We sell prosthetic fittings from a catalogue to orthopaedic workshops, which build forearm sockets for children. We need a powered, myoelectric right hand for wearers from about eight years, complete up to the forearm's wrist ring.

1. Quantity and cost: 150 hands a year, at a works cost of no more than 2,500 euros each. All tooling together may cost 15,000 euros.
2. Size: with the hand open, at most 155 mm from the wrist end of the palm to the longest fingertip, and at most 75 mm across the palm without the thumb.
3. Mass: 350 g, with its half of the wrist.
4. Grips: a fingertip pinch, a key grip and a fist. Thumb and index pads must open at least 80 mm, and the fingers must close fully within 2 s.
5. Force: 15 N on the pad of the index, middle and ring finger, each on its own. The thumb must stand 45 N on its pad.
6. Holding: 0.5 kg stays held with no current. With a dead battery, a grip can still be opened by hand without damage.
7. Abuse: a child leans on the knuckles with 150 N, from palm to back.
8. Forearm: the workshops' ring takes a 36 mm plug with twenty 3.5 mm locking balls, centred 6.4 mm from the plug's end. It is keyed at 40.4 mm diameter, and has a four-pole coaxial plug for a 7.2 mm bore.
9. Wrist: it turns by hand all the way round and stays where it is left with the 0.5 kg in the grip. The wearer takes the hand off with the other hand, in one pull.
10. Supply: 7.4 V and at most 3 A, with two electrode signals, from the forearm. The wearer should sense the grip's strength without looking.
11. Surroundings: school and playground, with splashes, sweat and sand. No immersion.

**Design reasoning**

**What the grip asks of each joint**

The middle finger's pad lies 62 mm from its knuckle, so 15 N there needs 15 x 0.062 = 0.93 N m. The 0.5 kg load needs 4.9 x 0.062 = 0.30 N m, held for as long as the child likes. The thumb's pad is 51 mm along from its pivot, and 45 N on it makes 2.3 N m. Closing through 90 degrees in 2 s needs 45 degrees/s.

**Four motors on three amperes**

Each finger is one stiff, pre-curved piece, turned at its root. A motor inside the finger would free the palm, but the index finger's centre line bows about 3 mm over the 32 mm of a 10 mm gearmotor, and leaves only about 2 mm on either side of it for housing and skin. So three motors stand side by side in the palm, about 18 mm apart. The thumb is straight and thick enough to hold its own.

A motor for the little finger, or for swinging the thumb sideways, would break the supply limit. Shunts hold each finger's motor to 0.2 V / 0.28 ohm = 0.71 A and the thumb's to 0.2 V / 0.39 ohm = 0.51 A, so four draw 2.65 A and five at least 3.16 A. Ring and little finger therefore share an axle, and the wearer swings the thumb by hand through 70 degrees between key grip and pinch. Friction of 0.8 N m keeps it there, set by one screw.

**Holding without current, and letting go**

A spur or bevel drive runs backwards under load, so it would need a brake, or current for as long as the grip lasts. I use a single-start worm and a 21-tooth wheel. The lead angle is 4.9 degrees, which locks as long as friction stays above tan 4.9 x cos 20 = 0.08.

The 80:1 gearmotor gives 0.137 N m at its peak. Worm and bearings pass on about a third (0.33), so the knuckle gets 0.137 x 21 x 0.33 = 0.95 N m. Speed is 176 rpm / 21, or 50 degrees/s.

A drive that locks also breaks when a child falls on it, and a dead hand would stay shut. So each wheel is clamped between two hardened cones keyed to the axle, and slips on them. The fingers are set to 1.2 N m, a quarter above stall. The thumb faces three drives and is set to 2.5 N m. The same two disc springs serve both: rim to rim in a finger (210 N), nested in the thumb (420 N).

The thumb's wheel is the worst loaded. At slip its teeth carry 2.5 / 0.00527 = 474 N. Over 4.2 mm of face, with the whole load at one tooth's tip, that is 474 / (4.2 x 1.57 x 0.199) = 361 MPa. Hard-drawn phosphor bronze of 560 MPa tensile strength stands that in an occasional slip. Everyday grips, up to 2 N m, still put 289 MPa on the teeth; fatigue and wear at that must be worked out, and may call for a lower torque limit. To keep the stress this low I thin the steel thread to 0.55 mm and give the room to the bronze teeth.

**Carrying the knuckles**

The frame is a 5 mm plate of 7075 aluminium up the middle of the palm. An aluminium bridge hooks over its top edge and carries the three gear blocks and the little finger's post. When all three clutches slip, the fingers tip the bridge with about 4.4 N m: 3 x 1.2 N m at the knuckles, and 61 N over the 14 mm from there down to the frame's edge. Screws into the plate's edge alone would have almost no lever, so an apron runs down the palm face, with two M3 screws 10.1 mm below the seat: 4.4 / 0.0101 / 2 = 220 N each.

A child leaning with 150 N bends the frame backwards. A buttress on the wrist plate holds it by an M4 screw 12 mm above the frame's foot, which takes 150 x 63.5 / 12 = 794 N, or 90 MPa. At that screw about 20 mm of plate width is left between the openings: 7.7 N m / 84 mm3 = 92 MPa. The buttress bends most at its root, where 9.5 N m / 73 mm3 = 131 MPa.

**A wrist that turns but stays locked**

Twenty balls in a cage lock into the forearm's groove. A sprung sleeve holds them out at every angle, so turning the hand cannot release it. Two slides at the neck lift the sleeve 1.7 mm toward the fingers against 11 N, and the same pull takes the hand off.

Six spring plungers at 14 N run on twenty dimples at 15.2 mm radius: 6 x 14 x 0.0152 = 1.28 N m on 45-degree flanks, and an estimated 1.7 N m with friction. The payload on the open thumb puts 4.9 x 0.081 = 0.40 N m on it. Pushing the thumb sideways 20 mm from its swivel is worse: 0.8 x 36 / 20 = 1.44 N m.

**Leads, board and sand**

The coaxial socket has slip rings, so the wrist can turn endlessly. One board under the back shell drives all four motors, and a coin vibration motor is meant to report grip strength. Each motor has one keyed plug. The thumb's lead crosses the axes of both thumb joints, so there it bends and is hardly pulled.

The shells close on 1 mm foam in 0.7 mm gaps, along the seams, round the bridge and round the wrist plate. Gear housings are packed with grease, and the board is varnished.

**Making 150 a year**

Nine different covers and small nylon pieces would need nine injection moulds. Even at 3,000 euros each they pass the tooling budget, so these pieces are laser-sintered PA12. Moulds are kept for the six silicone pieces: four skins, the palm pad and a grommet. Most loaded parts are milled or turned from bar, tube and plate. All four drives share one worm, wheel, cone and motor, which turns 150 hands into batches of 600 and 1,200.

**Assembly and service**

Each finger is built and its clutch set on its own gear block. The units go on the bridge, then the liner and the wrist plate with its thumb bracket follow. The coupling is screwed on from the forearm side, and the palm cover goes over the bracket. The thumb is pinned in next; board, plugs and back shell close the hand. Four screws free the back shell for service, two of them from the palm, once its pad is pulled off.

**Check against the brief**

- Cost and tooling: not costed; parts and moulds must be priced against 2,500 and 15,000 euros before release. Sintered covers, the shared drive and the hand-swung thumb serve them.
- Length and width: met, at 138 mm of 155 and 66 mm of 75.
- Mass: to be tested. A stainless frame would suit the small threads that service reopens, but at about 51 g it would bring the hand to 368 g. Milled from 7075, which bears the 92 MPa above easily, it saves 33 g: 368 - 33 = 335 g. Stainless wire inserts line the five M2 threads instead, and weigh less than a gram together. The estimate leaves out leads, grease, sealant and the board's components, for which about 15 g remain, so these must be added up and the first hand weighed.
- Opening: met, about 100 mm between the pads against 80.
- Grips: to be tested on objects. The ranges are 90 degrees for the fingers, and 60 of bend and 70 of swing for the thumb.
- Closing: met, 90 / 50 = 1.8 s of 2 s at the motor's rated speed.
- Finger force: to be tested. 0.95 N m against 0.93 at the middle finger leaves 2%, and rests on the estimated efficiency of worm and bearings. A shortfall needs a slower gearhead, for which closing has a tenth to spare. The little finger shares the ring finger's force.
- Thumb, 45 N: to be tested. The clutch holds 2.5 N m against 2.3. I estimate 180 MPa at the bracket's right root, close to what anodised 7075 bears for good, so the firmware keeps the fingers' summed torque to 2 N m against the thumb. With 150 N on the thumb's pad and the thumb on its stop, the left root would yield locally; it needs a gusset like the right one's, which isn't in the model yet.
- Holding 0.5 kg: to be tested, since grease and shaking could bring friction under 0.08. If it slips, the worm needs a smaller lead angle.
- Opening by hand: met by the clutches, at about 19 N on the middle pad.
- Leaning, 150 N: met in the frame, its screw and the buttress, at up to 131 MPa where 7075 yields near 500; the 3.5 mm wrist plate and the coupling under them are to be worked out and tested.
- Forearm fit: made to the sizes given; to be tested in a workshop's ring. The keys' width and the coaxial plug's length must be asked of the buyer.
- Wrist: payload met, 0.40 against 1.28 N m with the load at the thumb's pad, and for any object whose centre lies within 1.28 / 4.9 = 0.26 m of the wrist's axis. Swinging the thumb without turning the wrist relies on friction and is to be tested; if the wrist turns, the swivel must be set to 0.7 N m. Release is one pull of 11 N.
- Supply: to be tested. With four equal shunts and all motors stalled, 2.86 A, 0.15 A for logic and 0.07 A for the vibration motor would make peaks of 3.08 A, for up to half a second, until the firmware switches a stalled motor off. The thumb's shunt is therefore 0.39 ohm, or 0.51 A, and the peak is 2.14 + 0.51 + 0.22 = 2.87 A; the thumb loses over a quarter of its own push, but its worm still holds against the fingers. The 0.13 A left is 5% of the motors' 2.65 A, and the tolerance of the drivers' 0.2 V must be checked against it. Each electrode signal has its own pole.
- Grip feedback: not shown. The vibration motor is there, but what measures the grip for it must be worked out, and whether the wearer feels it tested.
- Splashes and sand: to be tested. The knuckle gaps stay open and rely on grease; if sand gets in, they need wipers.
- Sweat: not shown. The bare aluminium cores sit on stainless axles, and must be anodised and tested in salt spray.

Two more weak spots are mine. A finger has an estimated 2.4 degrees of play, and the thumb's bronze teeth will wear first, because their contact pressure is high in a long hard grip.

design.py (build123d, millimetres) builds the pieces and their assembly, and ends with product, the parts list, where each made piece names the folder of its shop programs. Its other words: bodies: what moves as one, the first standing still; joins: how the copies of a body hold; joints: a tree, each at 0 in the pose drawn; holds_by: the pair that keeps a setting, or hand, or load; flexible: thin and springy; stops: copies that meet at the end of a range; couples: gears, screws, belts and cables; followers: pushed along until they touch; springs: their two ends; cables: drawn only; order: each copy with the way it comes from, and how far; show: about six seconds of the product at work; stands: false if it is held, hung or bolted down; mounted: what a wall, door or bench holds; part_of: the larger machine; in_place: wound, tied or threaded where it sits; yearly: how many are made in a year; spec: the ratings, loads, sizes and flows of such a product; drives: what moves each axis; tools: tool points with their payload. Part 1 of 3:

FILE: design.py
"""Myoelectric right hand for children: four worm drives, a thumb swung by hand, a quick-disconnect wrist."""
import functools
import math
from bisect import bisect
from itertools import accumulate

from build123d import *


# ---------------------------------------------------------------- axes
INDEX_AT, MIDDLE_AT, RING_AT = (-24.3, -9, 85.5), (-6.5, -14.5, 88.5), (11.5, -14.5, 85.5)  # knuckle centres
KNUCKLES = (INDEX_AT, MIDDLE_AT, RING_AT)
LITTLE_X = 13.1  # little knuckle from the ring knuckle, on the same axle
SWIVEL = (-12, 10.5)  # upright axis of the thumb
THUMB_OUT, THUMB_Z = 15.5, 37.5  # thumb pivot from the swivel, and its height
SWING, LEAN = 50, 53  # thumb from the plane of the palm; its motor from upright
FINGER_RANGE, THUMB_RANGE, SWING_RANGE = (-10, 80), (-32, 28), (-25, 45)

# ---------------------------------------------------------------- worm drive, the same in all four digits
MODULE, TEETH, PRESSURE, BACKLASH = 0.5, 21, 20, 0.06  # the backlash comes off the wheel's teeth, and takes up 0.08 of error in the centre distance
WORM_Y, WORM_D, WORM_HALF = 8.3, 5.8, 2  # centre distance, pitch diameter, half the threaded length
# Stub teeth. The hardened worm's thread is thin, so that the bronze teeth are thick
WORM_ADDENDUM, WHEEL_ADDENDUM, TIP_ROOM, THREAD_T = 0.4, 0.45, 0.1, 0.55  # from the worm's pitch diameter; room under each tip; the thread's thickness on that diameter
FLANK_SLOPE = math.tan(math.radians(PRESSURE))
HELIX = math.degrees(math.asin(MODULE / WORM_D))  # under 5 degrees: it locks itself
LEAD = math.pi * MODULE / math.cos(math.radians(HELIX))
WORM_OD, WORM_ROOT = WORM_D + 2 * WORM_ADDENDUM, WORM_D - 2 * (WHEEL_ADDENDUM + TIP_ROOM)
WORM_TIP = LEAD - THREAD_T - (WORM_D - WORM_ROOT) * FLANK_SLOPE  # width of the groove's floor
WORM_NECK, WORM_SHOULDER, WORM_COLLAR, COLLAR_L = 3.6, 3.4, 5.4, 0.6
WHEEL_PITCH, HOB_R = TEETH * LEAD / (2 * math.pi), WORM_OD / 2 + TIP_ROOM
WHEEL_ROOT, WHEEL_TIP = WORM_Y - HOB_R, WORM_Y - WORM_D / 2 + WHEEL_ADDENDUM
WHEEL_W, WHEEL_R, WHEEL_EDGE, THROAT_R = 5, 5.95, 0.9, 2.5  # its edges are bevelled to clear the corners of its slot
HOLLOW_W, FLANK_STOCK, GAP_FLOOR = 2.7, 0.12, 0.2  # the flanks wrap the worm over this width, and so much is left on them for that cut
# Slip clutch: two keyed cones in the wheel's bore, pressed by two disc springs of 210 N each. A finger's stand rim to rim, and its end screw is set
# until it gives at 1.2 N m. The thumb opposes three drives: its springs are nested, and it is set to 2.5 N m
CONE_D, CONE_X, CONE_TAPER, CONE_AF = 7.6, 2.05, 4, 4.5  # large end, its outer face from the middle, taper 1 in, hexagon
CLUTCH_DISC, CLUTCH_ADJUST = (8, 4.2, 0.4, 0.6), 0.5  # outside, inside, thickness, height; room left to the screw
CLUTCH_FITTED, FINGER_FITTED = 0.86, 0.92  # the thumb's pair as set, and a finger's
# The cones sink into the wheel's bore (H8, to a taper gauge) as they are loaded and as they wear. The screw's room is also left between them and
# from the springs to the axle's hexagon; the wheel moves half as far, and has that in its slot
CONE_END, CONE_KEY = CLUTCH_ADJUST / 2, CONE_X - CLUTCH_ADJUST  # a cone's small end, and the end of their hexagon, from the middle of the wheel
SPRING_ROOM, SPRING_FLOOR = CLUTCH_DISC[0] + 0.2, CONE_X - CLUTCH_ADJUST / 2  # a recess in each face of the wheel: its diameter, and its floor from the middle
SLOT_HALF = WHEEL_W / 2 + CLUTCH_ADJUST
PIN_D, PRESSER_OUT, PRESSER_FLOOR = 4, 1.3, 1.85  # the clutch sleeve slides on the axle's end, and is the left journal: its bore, how far it stands out of a finger's cheek, its floor
# The worm runs in bronze at both ends: a cup takes the thrust of the grip, and a bush under its collar the thrust the other way
CUP_D, CUP_BORE, CUP_Z, CUP_STEP, CUP_TOP, CUP_FLOOR = 4.5, 2.5, 3, 4.5, 5.05, 0.6
FOOT_BORE, FOOT_SEAT, FOOT_L, FOOT_Z = 4, 7, 1.5, -6.1
JOURNAL_PLAY, SEAT_PLAY, END_PLAY = 0.03, 0.02, 0.04  # the end play is set by facing the cup
TIP_D, FOOT_D, TIP_END, SHOULDER_Z = CUP_BORE - JOURNAL_PLAY, FOOT_BORE - JOURNAL_PLAY, CUP_TOP - CUP_FLOOR - END_PLAY, CUP_Z - 0.2
MOTOR_D, MOTOR_L, GEARHEAD_L, MOTOR_Z = 10, 32, 14, -10.5  # its front face seats at MOTOR_Z
NOSE_D, NOSE_PITCH, NOSE_THREAD, NOSE_PILOT = 8, 0.5, 2, FOOT_SEAT - SEAT_PLAY
NOSE_TAPPED, NOSE_CORE = NOSE_THREAD + 2 * NOSE_PITCH, NOSE_THREAD + 3.6 * NOSE_PITCH  # the tap's lead runs out beyond the nose's thread
SHAFT_D, SHAFT_FLAT, SHAFT_IN, SOCKET_L, SOCKET_MOUTH = 2, 0.7, 2.7, 3, 2.6  # flat from the axis; length in the worm, and of the worm's socket
PILOT_D, PILOT_X, PILOT_L = 1.65, (SHAFT_FLAT - SHAFT_D / 2) / 2, SOCKET_L + 0.6  # drilled for the socket's broach
AXLE_D, AXLE_FIT, AXLE_HEAD, AXLE_HEAD_T = 6, 0.03, 8.6, 0.8  # round and ground where it runs
KEY_AF, HEX_PLAY = 6.5, 0.03  # this hexagon is bonded in the right cheek
BUSH_OD, BUSH_L, BUSH_FLANGE, BUSH_T = 7, 3, 10, 0.5
BLOCK_W, BLOCK_R, BLOCK_SWEEP, NOSE_R = 11, 5.8, 13, 5  # width, radius round the wheel, radius over the worm, palm edges
CHAMBER_D, CHAMBER_TOP, RELIEF_D = 6.8, 3.3, 4.3
SLOT_R, SLOT_STEPS = 1.5, ((2.35, 3.2, -6.6), (SLOT_HALF, 5.7, -5.9))  # the slot for wheel and clutch: half width, y of the floor, z of the end
BLOCK_SCREWS, BLOCK_DOWEL, CAP_SCREW_Z = ((-3.3, 0), (3.3, 0)), (3.5, -3.8), -8.4
BLOCK_THREAD, CAP_THREAD, DOWEL_DEEP, FLANGE_SEAT, LEAD_IN = 3.6, 3.4, 3.6, BUSH_FLANGE + 0.5, 0.3
# End stops: a ledge inside each cheek of a finger lands on the block's horn when open, and on its shoulder when shut
LEDGE_H, LEDGE_IN, LEDGE_Y = 6, 4.65, (-5.1, 5.6)  # above the axle, half the gap between the two, from back to palm
HORN_L, HORN_Z, SHOULDER, REBATE_HALF, REBATE_R = 4, 4.4, (2, 7.3), 4.4, 1.5
NYLON_GAP = 0.3  # between a sintered piece and what it must not touch

# ---------------------------------------------------------------- fingers
KNUCKLE_W, KNUCKLE_R, CROWN, CAP_TAIL, CAP_END = BLOCK_W + 2 * BUSH_T, 9.6, 0.9, 1.2, 7.4
LITTLE_W, LITTLE_R, POST_HALF, POST_FOOT, POST_SCREWS = 8, 7.1, 3.55, 5.4, (-2.4, 2.6)
LITTLE_BORE, LITTLE_PLAY = 7.5, 0.07  # the long axle runs in the nylon of the little knuckle
FORK_PLAY, CHEEK_T, FORK_GAP, RECESS_D = 0.05, 1.5, 0.4, 9
FORK_IN = KNUCKLE_W / 2 + FORK_PLAY
FORK_OUT = FORK_IN + CHEEK_T
LITTLE_IN = LITTLE_W / 2 + FORK_PLAY
LITTLE_OUT = LITTLE_IN + CHEEK_T
CROTCH_Z, LIP_Z, LITTLE_LIP_Z, LIP_ARCH, LIP_CORNER = 14.3, 8, 5.4, 1.7, 2
CORE_STEPS = ((FORK_OUT, 8.6), (6.6, 15.5), (5.8, 17.4))  # half width of a core up to each height
LITTLE_STEP, KEY_D = 9.8, 2.5
# Skins, from the knuckle's centre: height, x from, x to, y of the back, y of the pad, fullness.
INDEX = [(0, -8.6, 8.6, -9.5, 9.5, 3.8), (6, -8.6, 8.6, -9.4, 8.6, 3.6), (11, -8.4, 8.4, -8.2, 8.6, 3), (16, -7.8, 7.4, -6.1, 9.5, 2.4), (21, -7.6, 6.7, -4.3, 10.3, 2.3),
         (27, -7.6, 6.2, -3.3, 11.3, 2.3), (32, -7.8, 5.8, -2.1, 13.4, 2.3), (38, -7.8, 5.2, 1.8, 17.5, 2.3), (44, -7.7, 4.7, 6.2, 21.9, 2.3),
         (49, -7.6, 4.2, 9.9, 27.6, 2.3), (54, -7.2, 3.6, 16, 30.9, 2.3), (57.5, -6.5, 2.9, 20.4, 30.9, 2.3), (60.5, -4.4, 0.8, 24, 27.8, 2.3)]
MIDDLE = [(0, -8.6, 8.6, -9.5, 9.5, 3.8), (6, -8.6, 8.6, -9.5, 8.4, 3.6), (11, -8.4, 8.4, -9, 7.8, 3), (16, -7.6, 7.6, -7.2, 8, 2.4), (21, -7.3, 7.3, -4.6, 10, 2.3),
          (27, -7, 7, -2.3, 12.3, 2.3), (33, -7, 7, -0.3, 15.8, 2.3), (39, -6.8, 6.8, 4.4, 20.7, 2.3), (45, -6.3, 6.3, 9.7, 25.4, 2.3),
          (51, -6.1, 6.1, 15.2, 35.5, 2.3), (56, -5.6, 5.6, 23, 40.7, 2.3), (60, -4.8, 4.8, 29.1, 41.9, 2.3), (63.8, -2.2, 2.2, 34.6, 38.6, 2.3)]
RING = [(0, -8.6, 8.6, -9.4, 9.4, 3.8), (6, -8.6, 8.6, -9.4, 8.6, 3.6), (11, -8.4, 8.4, -8.6, 8, 3), (16, -7.5, 7.5, -6.2, 8.8, 2.4), (21, -7, 7, -4.4, 9.8, 2.3),
        (27, -6.7, 6.9, -2.6, 11.6, 2.3), (33, -6.4, 6.9, 0.8, 15.4, 2.3), (40, -5.6, 6.9, 5.4, 19.4, 2.3), (45, -5.1, 6.9, 8.4, 26.1, 2.3),
        (49, -4.6, 6.9, 13, 32.4, 2.3), (53, -3.6, 6.4, 20.4, 35.2, 2.3), (56, -2.9, 5.7, 24.9, 35.6, 2.3), (59.2, -0.5, 3.5, 29.6, 33, 2.3)]
LITTLE = [(0, -6.6, 6.6, -7, 7, 4), (5, -6.6, 6.6, -6.8, 6.8, 3.7), (10, -6, 6.7, -5.6, 6.8, 3), (15, -3.9, 6.7, -4, 7, 2.4), (20, -3.6, 6.4, -2.8, 8.4, 2.3),
          (27, -3.2, 6.4, -0.3, 11.5, 2.3), (33, -2.7, 6.4, 3.1, 17.1, 2.3), (37, -2.2, 6.4, 6.9, 22.5, 2.3), (40, -1.6, 6.1, 13, 24.9, 2.3), (43, -0.7, 5.4, 18.9, 24.9, 2.3),
          (44.8, 0.8, 4, 21.7, 23.9, 2.3)]
WEB = [(2, 5, 13, -6, 6, 3), (8, 4.6, 13.4, -6.2, 6.4, 3), (12, 4.6, 13.4, -4.8, 6.2, 3), (14, 5, 13, -2.8, 5, 3), (15, 6, 12, -0.8, 3.2, 3)]  # ring to little finger
# Nails: the root (y, z) and the slope; each is a shallow dome, sunk behind its root.
INDEX_NAIL, MIDDLE_NAIL, RING_NAIL, LITTLE_NAIL = (18.4, 55.2, 24), (28.6, 58.6, 22), (23.2, 54, 25), (16.7, 41, 22)
NAIL_L, NAIL_R = 10, 26
# Cores: y, z and half depth at each bend of the blade.
INDEX_CORE = [(0, 0, 6.3), (0.7, 14, 3.4), (4.8, 30, 3), (13.9, 44, 2.6), (22.1, 52, 2)]
MIDDLE_CORE = [(0, 0, 6.3), (0.3, 14, 3.4), (7.2, 32, 3), (18.2, 45.5, 2.6), (31.4, 55.4, 2)]
RING_CORE = [(0, 0, 6.3), (0.6, 14, 3.4), (5.5, 29, 3), (13.8, 42, 2.6), (25.6, 51.4, 2)]
LITTLE_CORE = [(0, 0, 5.3), (0.8, 11, 2.8), (4.7, 26, 2.4), (9.6, 33.8, 2.2), (16.1, 37.8, 1.5)]
INDEX_BLADE, MIDDLE_BLADE, RING_BLADE, LITTLE_BLADE = (-4, 1), (-2.5, 2.5), (-1.5, 3.5), (0.2, 4)  # x from, to

# ---------------------------------------------------------------- thumb; it points along -z of its drive
# Skin: height, x from, x to, y of the back, y of the pad, fullness.
THUMB = [(-59.6, -1.5, 1.5, 12.4, 15.6, 2), (-58.7, -3.5, 3.5, 9.8, 17.6, 2), (-56.2, -5.4, 5.4, 6.9, 19, 2), (-51, -7.1, 7.1, 3.8, 19.6, 2.2), (-44, -7.8, 7.8, 0.7, 18.6, 2.2),
         (-37, -8.2, 8.2, -0.9, 16.6, 2.1), (-30, -8.4, 8.4, -3.4, 15.1, 2.1), (-24, -8.4, 8.4, -5, 14.9, 2.1), (-16, -8.3, 8.3, -5.4, 14.9, 2.1), (-6.5, -8.1, 8.1, -6.6, 14.9, 2.5)]
TUBE_D, TUBE_FROM, TUBE_TO, TUBE_BORE, TUBE_BEVEL = 11.8, -9.5, -51, 10.1, 6  # the motor's tube runs on under the pad, and takes its load
HEEL = ((-BLOCK_R, -1.5), (-1, TUBE_FROM))  # the housing's back tapers under the skin
PLUG_IN, PLUG_PLAY, PLUG_L, PLUG_NECK, PLUG_GROOVE, PLUG_SKIN, STRETCH = 8.2, 0.2, 5, 10.4, (1, 2.5), 1.2, 0.3  # the tip
TIP_PIN_D, TIP_PIN_L, TIP_PIN_Z = 1.5, 12, -48  # through tube and tip
LEAD_WAY, LEAD_GAP, LEAD_Y, LEAD_SLOT = 3, 0.8, 5.5, 2  # the motor's cores lie flat under the skin: channel's width, depth, y at the tip; slot in the tube, where they are potted in silicone
LEAD_ROOM, LEAD_OUT = (8, 2), -43.7  # room behind the motor, so that its cores may leave at any angle; z at which they leave the tube
# The thumb's lead crosses the axis of each of its two joints, so that it only bends there: each span changes by about 1 at most, and flexes on a radius over 5
CORE_D, JACKET_D, JACKET_WAY = 0.4, 1.5, 1.8  # six cores, jacketed from the middle of the thumb into the palm; its channels
LEAD_TURN, LEAD_RISE, RIDGE_R = -50, ((7, -34), (13.5, -8.5)), 1.9  # it is bonded in a ridge of the skin: the angle round the tube, and (radius, z) from and to
# It passes the axle's head under a cover on the right cheek, is bonded in the cover's tail, and leaves it toward the swivel
COVER_R, COVER_T, COVER_TILT, COVER_TAIL, COVER_BEND, COVER_TURN = 6.8, 0.85, 12, (-7, -2), 4.6, 55  # the tail's y, z from the pivot; the radius and angle of its bend
COVER_FAN = ((0, 0, 2.7), (10, 5, 9.4))  # the room in which the lead bends: discs y, z, radius
NOSE_BEVEL, BEVEL_LEAN = 4, LEAN - THUMB_RANGE[1]  # the housing's right edge, which would meet the lead with the thumb shut
HEAD_R, HEAD_FILLET, HOOD_T, HOOD_PLAY = 7.5, 1.5, 0.9, 0.15  # the housing's walls round the wheel
# End stops: a horn of the housing lands on the front of the bracket's web when the thumb is open, and a lug on its top when shut
HORN_FOOT, HORN_BACK, LUG_TOE, LUG_BACK = 30.5, (16, 30.6), 6.8, (5.1, 36.6)  # z or y of each face's end, and (y, z) to which its back runs, on the bracket
PORT_R, PORT_ANGLE, PORT_D, PORT_PLUG_L = 6.15, -3, 1.2, 2  # grease port to the teeth, under a plug in the bracket's left cheek; from the drive's z toward its y
BRACKET_T, BRACKET_R, BRACKET_BOSS, BRACKET_UNDER, BRACKET_BACK, BRACKET_WEB, BRACKET_EDGE = 2.2, 7.5, 5.5, 28.2, 7, 9.7, 0.6
BRACKET_HALF = FORK_IN + BRACKET_T
# The axle is keyed in the right cheek, so that cheek takes all the thumb's torque: a gusset carries it back to the boss
GUSSET_TOE, GUSSET_RISE, ROOT_R = -1.5, 3.5, 3.5  # y at which it runs out, and its height behind the cheek; radius at the root of each cheek
STOP_R, STOP_ANGLE, STOP_LOBE, STOP_DEEP = 6.4, -30, 2, 3.5  # the stop pin under the bracket
DOWEL_D, DOWEL_L, DOWEL_HOLE = 2, 6, 2.02
TRACK_W, TRACK_DEEP, TRACK_PLAY = 2.5, 2, 2  # the stop pin's track, and the degrees that the pin runs past each of its end centres
TRACK_START, TRACK_ARC = STOP_ANGLE + 90 - SWING - SWING_RANGE[1] + TRACK_PLAY, SWING_RANGE[1] - SWING_RANGE[0] - 2 * TRACK_PLAY
# Swivel: a post of the wrist plate. 325 N on two phenolic flanges hold the bracket with 0.8 N m; a screw sets that, and washer and cap are keyed
SWIVEL_D, SWIVEL_PLAY, SWIVEL_AF, SWIVEL_THREAD = 7, 0.05, 4.5, 6.5
FRICTION_OD, FRICTION_FLANGE, FRICTION_T, FRICTION_PLAY = 8.5, 10, 0.75, 0.03
DISC, DISC_FITTED, ADJUST = (10, 5.2, 0.5, 0.75), 0.56, 0.3  # disc spring: outside, inside, thickness, height
KEYED_T, SPRING_CAP_D = 1, 7

# ---------------------------------------------------------------- quick-disconnect wrist: the plug for a prosthetic forearm's lamination ring
CAGE_D, CAGE_WALL, CAGE_H = 36, 0.7, 12.4
LEDGE_D, LEDGE_Z, LEDGE_TOP = 32.6, 1.65, 2.6  # the hand hangs on this ledge of the cage
BALLS, BALL_D, BALL_HOLE, BALL_R, BALL_Z = 20, 3.5, 3.3, 16.62, 6.4
RING_D, RING_LUG, RING_Z, RING_TOP, LUG_ANGLE, LUG_TURN = 38.6, 40.4, 10.6, 13.8, 88, -9
NOTCH_R = 1.5  # the lugs end in a cutter's radius
NOTCH_AT, NOTCH_ARC, NOTCH_STARTS = RING_D / 2 + NOTCH_R, 180 - LUG_ANGLE, [LUG_TURN + side + LUG_ANGLE / 2 for side in (0, 180)]
DETENT_R, DETENT_D, PLUNGER_TURNS = 15.2, 1.9, (36, 90, 216, 252, 288, 324)
PLUNGERS, PLUNGER_D, PLUNGER_L, PLUNGER_BALL, PLUNGER_STROKE = len(PLUNGER_TURNS), 4, 9, 2.5, 0.8
# Lock: a sprung, greased sleeve keeps the balls out in the forearm's groove, however the hand is turned. Both release slides are drawn toward the
# fingers, with 11 N, and the balls fall back into its waist: the same pull takes the hand off
STEM_D, STEM_AF, STEM_CORNER, STEM_Z, RUNNING = 26, 17.5, 2, 3.6, 0.12  # the sleeve slides on the coupling body's flatted stem
SLEEVE_Z, SLEEVE_TOP, LAND_D, LAND_Z, LAND_RAMP, WAIST_D, LOCK_STROKE = STEM_Z, 9.3, 29.7, 6, 35, 28.6, 1.7
FLATS_TOP = SLEEVE_TOP + LOCK_STROKE  # the flats' shoulder ends the stroke
SLIDE_W, SLIDE_T, SLIDE_PLAY, THUMBPIECE_T = 5.8, 1.4, 0.2, 0.8  # a release slide on each side of the neck
RIBS, RIB = 3, 0.5  # its thumbpiece steps out toward the fingers, so that a fingertip hooks under each step
LEG_X, LEG_D = 10.7, 3.4  # each stands on the sleeve by a leg
WAVE_OD, WAVE_ID, WAVE_T, WAVES = 29.6, 26.4, 0.2, 3
COLLAR_Z, COLLAR_TOP, BAND_D, BAND_TOP, NECK_D, NECK_TOP, SPIGOT_D, SPIGOT_H = 13.9, 16.6, 38, 18.2, 36.6, 21.5, 12, 1.2
COAX_D, COAX_L, COAX_BORE, COAX_DEEP, LEAD_HOLE, SET_SCREW_Z, SET_SCREW_L = 14, 15, 7.2, 13, 9, 7.5, 4  # socket for the forearm's coaxial plug
PLUNGER_POCKET = (PLUNGER_D + 0.3, COLLAR_Z + PLUNGER_L - NECK_TOP + 0.2)  # for their tails, in the wrist plate: diameter, depth
END_Z, END_D, END_HOLE, END_SPIGOT = 0.4, 34.2, 11.5, 0.8
WRIST_SCREW_R = 10.2
WRIST_SCREWS = [(WRIST_SCREW_R * math.cos(a), WRIST_SCREW_R * math.sin(a)) for a in map(math.radians, (90, 235, 305))]
PLUNGER_AT = [(DETENT_R * math.cos(a), DETENT_R * math.sin(a)) for a in map(math.radians, PLUNGER_TURNS)]

# ---------------------------------------------------------------- frame
PLATE_D, PLATE_TOP, PLATE_LOBE, GROOVE, GROOVE_PLAY = 36.4, 25, 4.5, 0.6, 0.05
FRAME_Y, FRAME_T = -1.7, 5
FRAME_MID, FRAME_FRONT = FRAME_Y + FRAME_T / 2, FRAME_Y + FRAME_T
BUTTRESS, BUTTRESS_SCREW = (5.3, 15, 10, 41), (10.2, 37)  # rises from the wrist plate and props the frame: x from, to, y of its front, top; x, z
BRIDGE_TOP, BRIDGE_T = INDEX_AT[2] + MOTOR_Z, 3
BRIDGE_Z = BRIDGE_TOP - BRIDGE_T
# The bridge hooks over the frame: its apron is screwed to the frame's palm face, 10 below the seat, and takes the fingers' moment
APRON_T, APRON_Z, APRON_SCREWS = 2.6, 58.5, ((-12.4, 62.5), (17, 62.5))  # x, z
BRIDGE_BACK, BRIDGE_PALM, BRIDGE_CORNER = ((-28.6, -14.8), (0, -23), (28, -18)), FRAME_FRONT + APRON_T, 22.5
FRAME_LEFT, FRAME_FOOT, CHANNEL_W, CHANNEL_DEEP = -18.5, 17.6, 6, 0.7  # the middle and the ring motor lie in channels of its back
FRAME_OUTLINE = [(-FRAME_FOOT, PLATE_TOP - GROOVE), (FRAME_FOOT, PLATE_TOP - GROOVE), (FRAME_FOOT, 25.5), (19.7, 27.7), (24.5, 46), (24.5, BRIDGE_Z + GROOVE), (FRAME_LEFT, BRIDGE_Z + GROOVE),
                 (FRAME_LEFT, 26.5), (-FRAME_FOOT, 25.5)]
FRAME_WINDOWS = [(-15, -1, 33.5, 58.5), (6, 14, 44, 68.5), (-7, 7, 20, 30)]  # x from, to, z from, to
FOOT_SCREWS, HEAD_SCREWS, FOOT_THREAD, HEAD_THREAD = (-11.5, 11.5), [x for x, _ in APRON_SCREWS], 6, 6.2
BACK_SCREWS, PALM_SCREWS, HEEL_SCREW = ((-16.2, 28), (16.2, 28)), ((-15.5, 67), (21, 67)), (19, 36)  # x, z
BOARD_SCREWS = ((2.5, 44.5), (2.5, 61))
SERVICE_SCREWS, WIRE_D, WIRE_L = (*BACK_SCREWS, *BOARD_SCREWS, HEEL_SCREW), 2.5, 4  # wire inserts line these threads in the frame: outside, length
BUZZER_AT, BUZZER_D, BUZZER_T, BUZZER_SEAT = (20, 56), 8, 2.7, 1
BOSS_Z, BOSS_TOP = PLATE_TOP + FRICTION_T, 32  # the thumb bracket's boss
KEYED_Z = BOSS_TOP + FRICTION_T
STACK_TOP = KEYED_Z + KEYED_T + 2 * DISC_FITTED
SWIVEL_SHOULDER, SWIVEL_TOP = KEYED_Z - 0.15, STACK_TOP + KEYED_T - ADJUST

# ---------------------------------------------------------------- board
BOARD_Y, BOARD_T, CARRIER_W, CARRIER_WING = -12.6, 0.8, 7.4, 14
BOARD_OUTLINE = [(-12.5, 29.5), (12.5, 29.5), (15.5, 33), (15.5, 66), (-10, 66), (-12.5, 63.5), (-15.5, 63.5), (-15.5, 33)]
SOCKET_DEEP, SOCKET_H, PLUG_DEEP, PLUG_H, PLUG_GRIP, PLUG_OUT = 4.3, 2.9, 5, 2, 2.8, 2  # JST SH, 1 mm between ways; the plug is 2 thick at its nose and 2.8 at its grip
SOCKETS = [(-12.2, 57.5, -90), (-12.2, 47, -90), (12.2, 47, 90), (12.2, 57.5, 90)]  # x, z, turn: index, middle, ring, thumb
SUPPLY_SOCKET, BUZZER_SOCKET = (-4.1, 32.8, 0), (-4.5, 62.7, 180)
LIGHT_AT, LIGHT_D, LIGHT_FROM, LIGHT_TO = (0, 49.6), 1, BOARD_Y - 1.8, -21.9

# ---------------------------------------------------------------- shells
# Height; left crease x, y; crown y; right crease x, y; widest x left, right, at y; palm y, half its flat, fullness.
PALM = [(20, -15.2, -12.6, -18.4, 14.6, -12, -19.6, 19.4, -1, 19.4, 2, 2.1), (21.5, -17.4, -13.4, -19.3, 17.2, -13, -21.5, 21.8, -1, 20.4, 2, 2.25),
        (25, -19.1, -14.2, -20, 18.8, -13.5, -23.4, 23.8, -1.5, 20.8, 2, 2.1), (31, -20.3, -14.9, -20.2, 20.2, -14.4, -26.4, 25.8, -2, 19.3, 3, 2),
        (37, -21.6, -15.3, -20.5, 22.1, -15.7, -29.6, 27.7, -3, 15.6, 7, 2.05), (44, -23.4, -15.7, -21.2, 24.1, -16.9, -31.5, 29.3, -4.5, 11, 13, 2.25),
        (52, -25.4, -16, -22.3, 26.1, -17.9, -32.1, 30.5, -6.5, 8.5, 17, 2.45), (58, -26.6, -16.4, -23.3, 27.2, -18.4, -32.4, 31, -7.7, 8, 18.5, 2.45),
        (72, -28.8, -17.5, -25.5, 29.1, -19.8, -32.8, 32, -9.5, 8, 19.5, 2.45), (86, -30.3, -18.6, -27.2, 30.3, -21.2, -33.2, 33, -10.5, 8, 20, 2.45)]
PALM_Y, WALL, SEAM_Y = 8, 1.4, -0.5
# Splash seals of closed-cell foam, squeezed 30%: a gasket in each seam, and a band round the bridge and round the wrist plate, on which ribs of both shells shut
SEAL_T, SEAL_GAP, GASKET_W = 1, 0.7, 1.65
KNUCKLE_SEAL, WRIST_SEAL = (BRIDGE_Z + 0.2, BRIDGE_TOP - 0.3), (PLATE_TOP - 1.5, PLATE_TOP)  # z from, to
SHELL_EDGE = [(-36, 80.2), (-30, 81), (-19, 83), (-9, 84.2), (2.5, 84.6), (16.5, 83.3), (30, 80.5), (36, 79)]  # top of the back: x, z
SIDE_TOP, ARCH_Z, ARCH_HALF, RIM_R = 75.7, 23.4, 12, 0.6
BLOCK_RELIEF = 2  # inside the back shell, round the corner of the index finger's gear block
SCOOP_X, SCOOP_Y, SCOOP_Z, SCOOP_TOP, SCOOP_R = -0.3, 6, 27.7, 53, 4  # hollow in which the thumb swings
WELL_X, WELL_Y = -3, 17  # the thumb bracket's foot turns in a well of the palm cover
LINER_X, LINER_TOP, LINER_T, LINER_LAP = -1.2, 45.3, 1.2, (-20.5, 47)  # the wall behind the thumb bracket; its tongue: x from, top
GROMMET_AT, GROMMET_SLOT, GROMMET_R = (-10, 40), (8.4, 4), 1  # x, z; the thumb's plug, 7 x 2.8, passes the slot
GROMMET_HOLE, GROMMET_LIP, GROMMET_T, GROMMET_SLIT = (SWIVEL[0] - 0.5, GROMMET_AT[1]), 0.7, 0.6, 0.2  # the lead goes in behind the swivel
BOSS_D, HEAD_HOLE, BACK_SEAT, HEEL_SEAT = 5.6, 4.1, -13, 7
PAD, PAD_T, PAD_STUDS, STUD_D, STUD_HEAD = (-19, 19.5, 55.5, 73), 2.5, ((-5, 62), (9.5, 62), (2, 68.5)), 3, 4  # x from, to, z from, to

PITCH = {1.6: 0.35, 2: 0.4, 2.5: 0.45, 3: 0.5, 4: 0.7, NOSE_D: NOSE_PITCH}
CLEAR = {1.6: 1.8, 2: 2.2, 2.5: 2.7, 3: 3.4, 4: 4.5}
SINK = {2: 4.5, 2.5: 5.6, 3: 6.7}  # ISO 10642 heads
UP = (Align.CENTER, Align.CENTER, Align.MIN)
X, Y, Z = Vector(1, 0, 0), Vector(0, 1, 0), Vector(0, 0, 1)


# ================================================================ features
def hole(at, way, d, depth, mouth=0.0, point=False):
    """Cuts a hole from at along way; mouth is the diameter of its 90 degree lead-in or countersink."""
    with Locations(Plane(at, z_dir=way)):
        Cylinder(d / 2, depth, align=UP, mode=Mode.SUBTRACT)
        if mouth:
            Cone(mouth / 2, d / 2, (mouth - d) / 2, align=UP, mode=Mode.SUBTRACT)
        if point:
            with Locations((0, 0, depth)):
                Cone(d / 2, 0, 0.18 * d, align=UP, mode=Mode.SUBTRACT)


def tapped(at, way, d, depth):
    """A blind thread, drilled two pitches deeper."""
    hole(at, way, d - PITCH[d], depth + 2 * PITCH[d], point=True)
    hole(at, way, d, depth)


def turned(*profile):
    """Revolves (radius, z) points about z."""
    with BuildSketch(Plane.XZ) as half:
        Polygon(*profile, align=None)
    revolve(half.sketch, Axis.Z)


def hexagon(flats):
    with BuildSketch() as section:
        RegularPolygon(flats / 2, 6, major_radius=False)
    return section.sketch


def arc_slot(centre, radius, start, arc, width):
    with BuildSketch() as slot:
        with BuildLine(mode=Mode.PRIVATE) as path:
            CenterArc(centre, radius, start, arc)
        SlotArc(path.edge(), width)
    return slot.sketch


def window(x0, x1, z0, z1, radius):
    with BuildSketch() as shape:
        with Locations(((x0 + x1) / 2, (z0 + z1) / 2)):
            RectangleRounded(x1 - x0, z1 - z0, radius)
    return shape.sketch


def chain(discs):
    """Discs (x, y, radius), each joined to the next by their tangents."""
    with BuildSketch() as shape:
        for (ax, ay, ar), (bx, by, br) in zip(discs, discs[1:]):
            heading, spread = math.atan2(by - ay, bx - ax), math.acos((ar - br) / math.hypot(bx - ax, by - ay))
            rim = lambda x, y, r, side: (x + r * math.cos(heading + side * spread), y + r * math.sin(heading + side * spread))
            with BuildLine():
                Line(rim(ax, ay, ar, -1), rim(bx, by, br, -1))
                ThreePointArc(rim(bx, by, br, -1), rim(bx, by, br, 0), rim(bx, by, br, 1))
                Line(rim(bx, by, br, 1), rim(ax, ay, ar, 1))
                ThreePointArc(rim(ax, ay, ar, 1), rim(ax, ay, -ar, 0), rim(ax, ay, ar, -1))
            make_face()
    return shape.sketch


def across(sketch, x0, x1, mode=Mode.ADD):
    """Extrudes a (y, z) sketch from x0 to x1."""
    return extrude(Plane.YZ.offset(x0) * sketch, x1 - x0, dir=X, mode=mode)


def through(sketch, y0, y1, mode=Mode.ADD):
    """Extrudes an (x, z) sketch from y0 to y1."""
    return extrude(Plane.XZ.offset(-y0) * sketch, y1 - y0, dir=Y, mode=mode)


def slab(x0, x1, y0, y1, z0, z1):
    return Solid.make_box(x1 - x0, y1 - y0, z1 - z0, Plane((x0, y0, z0)))


# ================================================================ lofted skins
def even(rows, count):
    """Rows at even steps, on curves that pass through the given ones and never overshoot them."""
    steps = [math.hypot(b[0] - a[0], max(abs(v - u) for u, v in zip(a[1:], b[1:]))) for a, b in zip(rows, rows[1:])]
    rates = [[(v - u) / h for u, v in zip(a, b)] for a, b, h in zip(rows, rows[1:], steps)]
    slopes = [rates[0], *([2 * p * q / (p + q) if p * q > 0 else 0 for p, q in zip(a, b)] for a, b in zip(rates, rates[1:])), rates[-1]]
    out = []
    for i in range(count):
        s, k = i * sum(steps) / (count - 1), 0
        while k < len(steps) - 1 and s > steps[k]:
            s, k = s - steps[k], k + 1
        t, h = s / steps[k], steps[k]
        out.append([(1 + 2 * t) * (1 - t) ** 2 * a + t * (1 - t) ** 2 * h * p + t * t * (3 - 2 * t) * b + t * t * (t - 1) * h * q
                    for a, b, p, q in zip(rows[k], rows[k + 1], slopes[k], slopes[k + 1])])
    return out


def spaced(fine, count):
    """count + 1 points at equal steps along a fine polyline."""
    run = [0, *accumulate((b - a).length for a, b in zip(fine, fine[1:]))]
    spots = [(bisect(run, s := run[-1] * k / count) - 1, s) for k in range(1, count)]
    return [fine[0], *(fine[i] + (fine[i + 1] - fine[i]) * ((s - run[i]) / (run[i + 1] - run[i])) for i, s in spots), fine[-1]]


def spline(points):
    return Edge.make_spline(points, parameters=list(range(len(points))))


def full(value, fullness):
    return math.copysign(abs(value) ** (2 / fullness), value)


def oval(z, x0, x1, y0, y1, fullness):
    turns = [math.radians(67 + k) for k in range(361)]
    fine = [Vector((x0 + x1 + (x1 - x0) * full(math.cos(t), fullness)) / 2, (y0 + y1 + (y1 - y0) * full(math.sin(t), fullness)) / 2, z) for t in turns]
    return Wire([Edge.make_spline(spaced(fine, 24)[:-1], periodic=True, parameters=list(range(25)))])


def skin(rows, count=36):
    return Solid.make_loft([oval(*row) for row in even(rows, count)])


def rooted(rows):
    """Rounds a finger's root about its axle."""
    _, x0, x1, _, radius, fullness = rows[0]
    turns = [math.radians(a) for a in (10, 20, 32, 45, 60, 75)]
    return [(-radius * math.cos(t), x0 + 1.6 * math.cos(t) ** 8, x1 - 1.6 * math.cos(t) ** 8, -radius * math.sin(t), radius * math.sin(t), fullness) for t in turns] + rows


def palm_section(z, xl, yl, crown, xr, yr, x0, x1, widest, palm, flat, fullness):
    """The arched back between its two creases, the rounded sides and the flat of the palm."""
    sides = []
    for xc, yc, x, end in ((xl, yl, x0, -flat), (xr, yr, x1, flat)):
        back = [Vector(x + (xc - x) * (1 - k / 20) ** 2, yc + (widest - yc) * k / 20, z) for k in range(20)]
        turns = [math.radians(k) for k in range(91)]
        front = [Vector(end + (x - end) * full(math.cos(t), fullness), widest + (palm - widest) * full(math.sin(t), fullness), z) for t in turns]
        sides.append(spaced(back + front[:-1] + [Vector(end, palm, z)], 12))
    left, right = sides
    arch = [left[0], Vector((xl + xr) / 2, crown, z), right[0]]
    return Wire([spline(arch), spline(right), Edge.make_line(right[-1], left[-1]), spline(left[::-1])])


@functools.cache
def palm_body(wall=0.0):
    """The palm's outside or, with a wall, the room in it."""
    rows = PALM
    if wall:
        inward = (0, 0.55, 0.9, 1, -0.55, 0.9, 1.03, -1.03, 0, -1.03, 0, 0)
        rows = [[v + wall * k * (1.3 if row[0] < 25 else 1) for v, k in zip(row, inward)] for row in PALM[1:]]
        rows[-1][0] += 1
    return Solid.make_loft([palm_section(*row) for row in even(rows, 26)])


# ================================================================ fingers
def finger_body(rows, nail):
    y, z, slope = nail
    with BuildPart() as above:
        add(slab(-8, 8, 0, 15, -4, 8))
        with Locations(((rows[-1][1] + rows[-1][2]) / 2, NAIL_L / 2, -math.sqrt(NAIL_R ** 2 - NAIL_L ** 2 / 4))):
            Sphere(NAIL_R, rotation=(0, 90, 90), mode=Mode.SUBTRACT)
    with BuildPart() as body:
        add(skin(rooted(rows)))
        add(Pos(0, y, z) * Rot(slope, 0, 0) * above.part, mode=Mode.SUBTRACT)
    return body.part


def fork_room(half, radius, lip, crotch=False, below=14):
    """What a finger leaves free for its knuckle."""
    with BuildPart() as room:
        with BuildSketch() as side:
            with BuildLine():
                Polyline((0, radius), (14, radius), (14, -below), (-radius, -below), (-radius, 0))
                RadiusArc((-radius, 0), (0, radius), radius)
            make_face()
        across(side.sketch, -half, half)
        add(slab(-half, half, -0.42 * radius, 0, 0, radius))  # up to the core's shoulder
        with BuildSketch() as mouth:
            with BuildLine():
                Polyline((-half, lip - LIP_ARCH), (-half, -below), (half, -below), (half, lip - LIP_ARCH))
                ThreePointArc((half, lip - LIP_ARCH), (0, lip), (-half, lip - LIP_ARCH))
            make_face()
            fillet(mouth.vertices().group_by(Axis.Y)[-1], LIP_CORNER)
        through(mouth.sketch, -14, -1)
        if crotch:  # lets the worm's end pass between the core's ledges
            with BuildSketch() as pocket:
                Polygon((-4.5, 5), (14, 5), (14, CROTCH_Z), (-3, CROTCH_Z), (-4.5, 11.4), align=None)
            across(pocket.sketch, -LEDGE_IN, LEDGE_IN)
            add([slab(x, x + 3, *LEDGE_Y, LEDGE_H, CROTCH_Z) for x in (LEDGE_IN, -LEDGE_IN - 3)], mode=Mode.SUBTRACT)
    return room.part


def fork_rooms(pair, below=14):
    rooms = [fork_room(FORK_IN, KNUCKLE_R + FORK_GAP, LIP_Z, True, below)]
    if pair:
        rooms.append(Pos(LITTLE_X, 0, 0) * fork_room(LITTLE_IN, LITTLE_R + FORK_GAP, LITTLE_LIP_Z, False, below))
    return rooms


def finger_outside(rows, nail, pair=False):
    """A finger, or ring and little finger with their web, with the recesses for the axle's ends."""
    with BuildPart() as finger:
        add(finger_body(rows, nail))
        if pair:
            add(Pos(LITTLE_X, 0, 0) * finger_body(LITTLE, LITTLE_NAIL))
            add(skin(WEB, 12))
        hole((-FORK_OUT, 0, 0), -X, RECESS_D, 3)
        hole((LITTLE_X + LITTLE_OUT if pair else FORK_OUT, 0, 0), X, RECESS_D, 3)
    return finger.part


def core_blank(bends, blade):
    with BuildPart() as core:
        across(chain(bends), -FORK_OUT, FORK_OUT)
        for (_, z), (left, right) in zip(CORE_STEPS, [*((-half, half) for half, _ in CORE_STEPS[1:]), blade]):
            add([slab(right, 9, -20, 50, z, 80), slab(-9, left, -20, 50, z, 80)], mode=Mode.SUBTRACT)
        add(slab(-FORK_IN, FORK_IN, -20, 20, -20, LEDGE_H), mode=Mode.SUBTRACT)
        add(slab(-LEDGE_IN, LEDGE_IN, -20, 20, 0, CROTCH_Z), mode=Mode.SUBTRACT)
        for y, z in key_holes(bends):
            hole((-5, y, z), X, KEY_D, 10)
    return core.part


def little_blank():
    with BuildPart() as core:
        across(chain(LITTLE_CORE), -LITTLE_OUT, LITTLE_OUT)
        add([slab(-9, LITTLE_BLADE[0], -20, 50, LITTLE_STEP, 80), slab(LITTLE_BLADE[1], 9, -20, 50, LITTLE_STEP, 80)], mode=Mode.SUBTRACT)
        add(slab(-LITTLE_IN, LITTLE_IN, -20, 20, -20, LITTLE_R + FORK_GAP), mode=Mode.SUBTRACT)
        for y, z in key_holes(LITTLE_CORE):
            hole((-5, y, z), X, KEY_D, 10)
    return core.part


def key_holes(bends):
    """Where the silicone flows through a core."""
    _, a, b, c, _ = bends
    return [((a[0] + b[0]) / 2, (a[1] + b[1]) / 2), b[:2], c[:2]]


def axle_holes(y=0.0, z=0.0, left=FORK_OUT):
    """The axle enters on the right, and is keyed there; the clutch sleeve slides in the left cheek."""
    hole((-left, y, z), X, AXLE_D, left - FORK_IN, AXLE_D + 2 * LEAD_IN)
    across(Pos(y, z) * hexagon(KEY_AF), 0, FORK_OUT, Mode.SUBTRACT)
    hole((FORK_OUT, y, z), -X, KEY_AF - 0.2, CHEEK_T, KEY_AF + 2 * LEAD_IN)


def finger_core(blank):
    with BuildPart() as core:
        add(blank)
        axle_holes()
    return core.part


def finger_skin(rows, nail, bends, blade, pair=False):
    with BuildPart() as cover:
        add(finger_outside(rows, nail, pair))
        for room in fork_rooms(pair):
            add(room, mode=Mode.SUBTRACT)
        add(core_blank(bends, blade), mode=Mode.SUBTRACT)
        if pair:
            add(Pos(LITTLE_X, 0, 0) * little_blank(), mode=Mode.SUBTRACT)
    return cover.part


def make_index_core():
    return finger_core(core_blank(INDEX_CORE, INDEX_BLADE))


def make_middle_core():
    return finger_core(core_blank(MIDDLE_CORE, MIDDLE_BLADE))


def make_ring_core():
    return finger_core(core_blank(RING_CORE, RING_BLADE))


def make_little_core():
    with BuildPart() as core:
        add(little_blank())
        across(hexagon(KEY_AF), -LITTLE_OUT, 0, Mode.SUBTRACT)
        hole((LITTLE_OUT, 0, 0), -X, LITTLE_BORE, CHEEK_T, LITTLE_BORE + 2 * LEAD_IN)
    return core.part


def make_index_skin():
    return finger_skin(INDEX, INDEX_NAIL, INDEX_CORE, INDEX_BLADE)


def make_middle_skin():
    return finger_skin(MIDDLE, MIDDLE_NAIL, MIDDLE_CORE, MIDDLE_BLADE)


def make_ring_and_little_skin():
    return finger_skin(RING, RING_NAIL, RING_CORE, RING_BLADE, pair=True)


def crowned(radius, width, crown):
    """A knuckle's barrel about x."""
    with BuildSketch() as half:
        with BuildLine():
            Polyline((-width / 2, radius - crown), (-width / 2, 0), (width / 2, 0), (width / 2, radius - crown))
            ThreePointArc((width / 2, radius - crown), (0, radius), (-width / 2, radius - crown))
        make_face()
    revolve(half.sketch.rotate(Axis.X, -60), Axis.X)

def make_knuckle_cap():
    with BuildPart() as cap:
        crowned(KNUCKLE_R, 2 * (FORK_IN - NYLON_GAP), CROWN)
        add(slab(-4, 4, -BLOCK_R - CAP_TAIL, 0, MOTOR_Z + 0.3, -4))  # tail for the screw
        across(drive_profile(BLOCK_W / 2), -9, 9, Mode.SUBTRACT)
        add([slab(-9, 9, -BLOCK_R, 12, -12, 0), slab(-9, 9, CAP_END - 0.8, 12, -12, 12)], mode=Mode.SUBTRACT)
        with BuildSketch() as way_of_ledge:
            Polygon(*(on_ledge(FINGER_RANGE[0], LEDGE_Y[0] - NYLON_GAP, up) for up in (12, LEDGE_H - NYLON_GAP)), (0, 0), (12, 0), (12, 12), align=None)
        for x in (LEDGE_IN - NYLON_GAP, NYLON_GAP - LEDGE_IN - 3):
            across(way_of_ledge.sketch, x, x + 3, Mode.SUBTRACT)
        half, floor, _ = SLOT_STEPS[-1]
        add(slab(NYLON_GAP - half, half - NYLON_GAP, 3, floor - NYLON_GAP, BLOCK_R - 1.2, BLOCK_R + 0.5))  # tongue in the corner of the wheel's slot
        hole((-WHEEL_W / 2 - 0.4, 0, 0), X, 2 * (WHEEL_R + 0.4), WHEEL_W + 0.8)  # room for the wheel
        hole((0, -BLOCK_R - CAP_TAIL, CAP_SCREW_Z), -Y, 3.5, 4)
        hole((0, -BLOCK_R - CAP_TAIL, CAP_SCREW_Z), Y, CLEAR[1.6] + 0.2, 2)
    return cap.part


def make_little_knuckle():
    half = LITTLE_IN - NYLON_GAP
    with BuildPart() as post:
        crowned(LITTLE_R, 2 * half, 0.7)
        extrude(Plane.XY.offset(MOTOR_Z) * window(-POST_HALF, POST_HALF, 0.4 - POST_FOOT, POST_FOOT, 2), -2 - MOTOR_Z, dir=Z)
        hole((half, 0, 0), -X, LITTLE_BORE, 2 * half, LITTLE_BORE + 2 * LEAD_IN)
        for y in POST_SCREWS:
            hole((0, y, MOTOR_Z), Z, 3, 4.2)
    return post.part


# ================================================================ worm drive
def on_ledge(angle, along, up=LEDGE_H):
    """Where (y, z) a point of a finger's ledge lies with the finger at angle."""
    return tuple(Vector(along, up).rotate(Axis.Z, -angle))[:2]


def drive_profile(nose, heel=None):
    """A gear housing from the side: the horn, over the wheel and the worm, and down to the motor."""
    palm, over, opened = WORM_Y + nose, math.sqrt(BLOCK_SWEEP ** 2 - BLOCK_R ** 2), math.radians(FINGER_RANGE[0])
    foot = [(palm, heel[1][1]), *heel[::-1]] if heel else [(palm, MOTOR_Z), (-BLOCK_R, MOTOR_Z)]
    horn = [(-BLOCK_R, HORN_Z), on_ledge(FINGER_RANGE[0], -HORN_L), ((LEDGE_H - BLOCK_R * math.cos(opened)) / math.sin(opened), BLOCK_R)]
    with BuildSketch() as side:
        with BuildLine():
            Polyline((BLOCK_SWEEP, 0), (palm, -5), *foot, *horn, (over, BLOCK_R))
            RadiusArc((over, BLOCK_R), (BLOCK_SWEEP, 0), BLOCK_SWEEP)
        make_face()
    return side.sketch


def rebate():
    """What a block's sides leave free for the ledges, down to the shoulder that stops them."""
    shut, (start, end) = FINGER_RANGE[1], SHOULDER
    with BuildSketch() as side:
        with BuildLine():
            RadiusArc((0, BLOCK_R), on_ledge(shut, 0, BLOCK_R), BLOCK_R)
            Polyline(on_ledge(shut, 0, BLOCK_R), on_ledge(shut, start), on_ledge(shut, end - REBATE_R))
            RadiusArc(on_ledge(shut, end - REBATE_R), on_ledge(shut, end, LEDGE_H + REBATE_R), -REBATE_R)
            Polyline(on_ledge(shut, end, LEDGE_H + REBATE_R), on_ledge(shut, end, 15), (15, 10), (0, 10), (0, BLOCK_R))
        make_face()
    return side.sketch


def round_nose(half):
    """Rounds the two edges of a housing that run beside the worm."""
    with BuildSketch(Plane.XY.offset(-60)) as plan:
        with Locations((0, WORM_Y + half - 15)):
            RectangleRounded(2 * half, 30, NOSE_R)
    extrude(plan.sketch, 80, mode=Mode.INTERSECT)


def wheel_room(play=0.0):
    """The slot that takes wheel and clutch from the back."""
    with BuildPart() as slot:
        for half, floor, end in SLOT_STEPS:
            through(window(play - half, half - play, end + play, BLOCK_SWEEP, SLOT_R - play), -10, floor - play)
    return slot.part


def drive_rooms(half):
    """Thread, seats of foot bush and cup, and chamber for the worm; slot and bush seats for the wheel. All is packed with MoS2 grease."""
    mouth = (0, WORM_Y, MOTOR_Z)
    hole(mouth, Z, NOSE_D, NOSE_TAPPED)
    for d, top in ((NOSE_D - NOSE_PITCH, MOTOR_Z + NOSE_CORE), (FOOT_SEAT, CHAMBER_TOP - 0.5), (CHAMBER_D, CHAMBER_TOP), (CUP_D, CUP_STEP), (RELIEF_D, CUP_TOP)):
        hole(mouth, Z, d, top - MOTOR_Z)
    add(wheel_room(), mode=Mode.SUBTRACT)
    for side in (-1, 1):
        hole((side * half, 0, 0), X * -side, BUSH_OD, half, BUSH_OD + 2 * LEAD_IN)


def make_gear_block():
    half = BLOCK_W / 2
    with BuildPart() as block:
        across(drive_profile(half), -half, half)
        round_nose(half)
        for x in (REBATE_HALF, -half):
            across(rebate(), x, x + half - REBATE_HALF, Mode.SUBTRACT)
        drive_rooms(half)
        for x, y in BLOCK_SCREWS:
            tapped((x, y, MOTOR_Z), Z, 2, BLOCK_THREAD)
        hole((*BLOCK_DOWEL, MOTOR_Z), Z, DOWEL_HOLE, DOWEL_DEEP + 0.2)
        tapped((0, -BLOCK_R, CAP_SCREW_Z), Y, 1.6, CAP_THREAD)
    return block.part


def worm_profile():
    """The worm's blank, (radius, z) from the motor's end to the tip."""
    foot, tip, collar = FOOT_D / 2, TIP_D / 2, FOOT_Z + FOOT_L
    return [(foot - 0.2, FOOT_Z), (foot, FOOT_Z + 0.2), (foot, collar), (WORM_COLLAR / 2, collar), (WORM_COLLAR / 2, collar + COLLAR_L), (WORM_NECK / 2, collar + COLLAR_L),
            (WORM_NECK / 2, -WORM_HALF), (WORM_OD / 2, -WORM_HALF), (WORM_OD / 2, WORM_HALF), (WORM_SHOULDER / 2, WORM_HALF), (WORM_SHOULDER / 2, SHOULDER_Z),
            (tip, SHOULDER_Z), (tip, TIP_END - 0.2), (tip - 0.2, TIP_END)]


def d_section(play=0.0):
    with BuildSketch() as section:
        Circle((SHAFT_D - play) / 2)
        with Locations((SHAFT_FLAT - play / 2, 0)):
            Rectangle(2, 4, align=(Align.MIN, Align.CENTER), mode=Mode.SUBTRACT)
    return section.sketch


def make_worm():
    root, out = WORM_ROOT / 2, WORM_OD / 2 + 0.1
    flare = WORM_TIP / 2 + (out - root) * FLANK_SLOPE
    with BuildSketch(Plane.XZ) as gap:
        Polygon((root, -WORM_TIP / 2), (out, -flare), (out, flare), (root, WORM_TIP / 2), align=None)
    turn = sweep(gap.sketch, Helix(LEAD, LEAD, root), is_frenet=True)
    with BuildPart() as worm:
        profile = worm_profile()
        turned((0, FOOT_Z), *profile, (0, profile[-1][1]))
        for k in range(-2, 2):
            add(Pos(0, 0, (k + 0.25) * LEAD) * turn, mode=Mode.SUBTRACT)
        hole((PILOT_X, 0, FOOT_Z), Z, PILOT_D, PILOT_L, SOCKET_MOUTH, point=True)
        extrude(Plane.XY.offset(FOOT_Z) * d_section(), SOCKET_L, mode=Mode.SUBTRACT)
    return worm.part


CUP_R, CUP_BOSS, FOOT_R = (CUP_D - SEAT_PLAY) / 2, RELIEF_D / 2 - 0.1, (FOOT_SEAT - SEAT_PLAY) / 2


def make_worm_cup():
    with BuildPart() as cup:
        turned((0, CUP_Z), (CUP_R, CUP_Z), (CUP_R, CUP_STEP - 0.1), (CUP_BOSS, CUP_STEP - 0.1), (CUP_BOSS, CUP_TOP), (0, CUP_TOP))
        hole((0, 0, CUP_Z), Z, CUP_BORE, CUP_TOP - CUP_FLOOR - CUP_Z, CUP_BORE + 0.3)
    return cup.part


def make_foot_bush():
    """Rests on the motor's nose."""
    with BuildPart() as bush:
        turned((0, 0), (FOOT_R, 0), (FOOT_R, FOOT_L - LEAD_IN), (FOOT_R - LEAD_IN, FOOT_L), (0, FOOT_L))
        hole((0, 0, FOOT_L), -Z, FOOT_BORE, FOOT_L, FOOT_BORE + 0.3)
    return bush.part


def cone_radius(z):
    """Of the clutch's cones, at z from the middle of the wheel."""
    return (CONE_D - (CONE_X - z) / CONE_TAPER) / 2


def wheel_gap(z):
    """A gap between two teeth, at z from the middle of the wheel: what the worm's thread sweeps there as the two roll."""
    slope, rise = FLANK_SLOPE, LEAD / (2 * math.pi)

    def flank(out, side):
        near = WORM_Y - out
        radius = math.hypot(near, z)
        along = side * ((THREAD_T + BACKLASH) / 2 - (radius - WORM_D / 2) * slope) + rise * math.atan2(z, near)
        touch = (WHEEL_PITCH - out) / (side * slope * near / radius + rise * z / radius ** 2)
        return Vector(out, touch, z).rotate(Axis.Z, math.degrees((along - touch) / WHEEL_PITCH))

    deepest = WORM_Y - math.sqrt(HOB_R ** 2 - z ** 2)
    left, right = ([flank(deepest + (WHEEL_R - deepest) * k / 4, side) for k in range(5)] for side in (-1, 1))
    floor = Wire.make_polygon([left[0], *((WHEEL_ROOT, side * GAP_FLOOR / 2 + rise * z / HOB_R, z) for side in (-1, 1)), right[0]], close=False)
    return Wire([spline(left[::-1]), *floor.edges(), spline(right), Edge.make_line(right[-1], left[-1])])


def make_worm_wheel():
    """Bronze, from hard-drawn bar. Its flanks are hollow, so that each meets the worm along a line; its bore is the clutch's two cones."""
    # The gaps are roughed by a hob that feeds across, so their floors are straight
    rim, beyond = WHEEL_W / 2, (WHEEL_W - HOLLOW_W) / 2 + 0.1
    twist = math.degrees(beyond * math.tan(math.radians(HELIX)) / WHEEL_PITCH)
    hollow = [wheel_gap(k * HOLLOW_W / 4) for k in range(-2, 3)]
    gap = Solid.make_loft(hollow) + [Solid.make_loft([end, Pos(0, 0, side * beyond) * Rot(0, 0, side * twist) * end]) for end, side in ((hollow[0], -1), (hollow[-1], 1))]
    half = [(cone_radius(SPRING_FLOOR), SPRING_FLOOR), (SPRING_ROOM / 2, SPRING_FLOOR), (SPRING_ROOM / 2, rim), (WHEEL_R - WHEEL_EDGE, rim), (WHEEL_R, rim - WHEEL_EDGE)]
    with BuildPart() as wheel:
        turned((cone_radius(0), 0), *half, *((r, -z) for r, z in half[::-1]))
        Torus(WHEEL_TIP + THROAT_R, THROAT_R, mode=Mode.SUBTRACT)
        with PolarLocations(0, TEETH, 180 / TEETH):
            add(gap, mode=Mode.SUBTRACT)
    return wheel.part


def make_clutch_cone():
    with BuildPart() as cone:
        turned((0, CONE_END), (cone_radius(CONE_END), CONE_END), (CONE_D / 2, CONE_X), (0, CONE_X))
        extrude(hexagon(CONE_AF), CONE_X, mode=Mode.SUBTRACT)
    return cone.part


PRESSER_Z, PRESSER_TOP = CONE_X + CLUTCH_FITTED, FORK_OUT + PRESSER_OUT  # from the middle of the wheel
FINGER_AXLE, LONG_AXLE = FORK_OUT, LITTLE_X + LITTLE_OUT  # from under the head to the middle of the wheel
AXLE_THREAD, AXLE_TIP = 4.4, PRESSER_TOP - PRESSER_FLOOR - CLUTCH_ADJUST  # its tip from the middle of the wheel
AXLE_R, PIN_END_R, SHANK_R = (AXLE_D - AXLE_FIT) / 2, (PIN_D - AXLE_FIT) / 2, (LITTLE_BORE - LITTLE_PLAY) / 2


def axle_profile(middle, stock=0.0):
    """An axle's blank, (radius, z) from its tip to its head."""
    tip, key, shoulder, start, corner = middle + AXLE_TIP, middle + CONE_KEY, middle - CONE_X, middle - FORK_IN, CONE_AF / 2 + LEAD_IN
    return [(PIN_END_R - LEAD_IN, tip), (PIN_END_R, tip - LEAD_IN), (PIN_END_R, key), (corner - LEAD_IN, key), (corner, key - LEAD_IN), (corner, shoulder),
            (AXLE_R - 0.2, shoulder), (AXLE_R + stock, shoulder - 0.2 - stock), (AXLE_R + stock, start),
            (SHANK_R - LEAD_IN, start), (SHANK_R, start - LEAD_IN), (SHANK_R, 0), (AXLE_HEAD / 2, 0), (AXLE_HEAD / 2, -AXLE_HEAD_T)]


def axle_hexagons(middle, cheeks):
    """Across flats, z from, to."""
    start = middle - FORK_IN
    return (CONE_AF - HEX_PLAY, middle - CONE_X, middle + CONE_KEY), (KEY_AF - HEX_PLAY, max(start - cheeks * CHEEK_T, 0), start)


def axle(middle, cheeks):
    """A headed pin, tapped at its tip; the head's underside is z = 0. Its small hexagon keys the clutch's cones, its large one so many cheeks."""
    profile = axle_profile(middle)
    with BuildPart() as pin:
        turned((0, profile[0][1]), *profile, (0, -AXLE_HEAD_T))
        for flats, z0, z1 in axle_hexagons(middle, cheeks):
            with BuildSketch(Plane.XY.offset(z0)):
                Circle(AXLE_HEAD)
                add(hexagon(flats), mode=Mode.SUBTRACT)
            extrude(amount=z1 - z0, mode=Mode.SUBTRACT)
        tapped((0, 0, profile[0][1]), -Z, 2, AXLE_THREAD)
    return pin.part


def make_axle():
    return axle(FINGER_AXLE, 1)


def make_long_axle():
    return axle(LONG_AXLE, 2)


PRESSER_PROFILE = [(AXLE_R - 0.2, PRESSER_Z), (AXLE_R, PRESSER_Z + 0.2), (AXLE_R, PRESSER_TOP - LEAD_IN), (AXLE_R - LEAD_IN, PRESSER_TOP)]


def make_clutch_sleeve():
    """Carries the end screw's force through the left cheek and bush to the disc springs; its end is the pivot that one sees."""
    with BuildPart() as presser:
        turned((0, PRESSER_Z), *PRESSER_PROFILE, (0, PRESSER_TOP))
        hole((0, 0, PRESSER_Z), Z, PIN_D, PRESSER_TOP - PRESSER_FLOOR - PRESSER_Z)
        hole((0, 0, PRESSER_TOP), -Z, CLEAR[2] + 0.2, PRESSER_FLOOR, SINK[2])
    return presser.part


# ================================================================ thumb
def on_bracket(angle, y, z):
    """Where (y, z) a point of the bracket lies in the housing, with the thumb at angle."""
    return tuple(Vector(y - THUMB_OUT, z - THUMB_Z).rotate(Axis.Z, LEAN - 180 - angle))[:2]
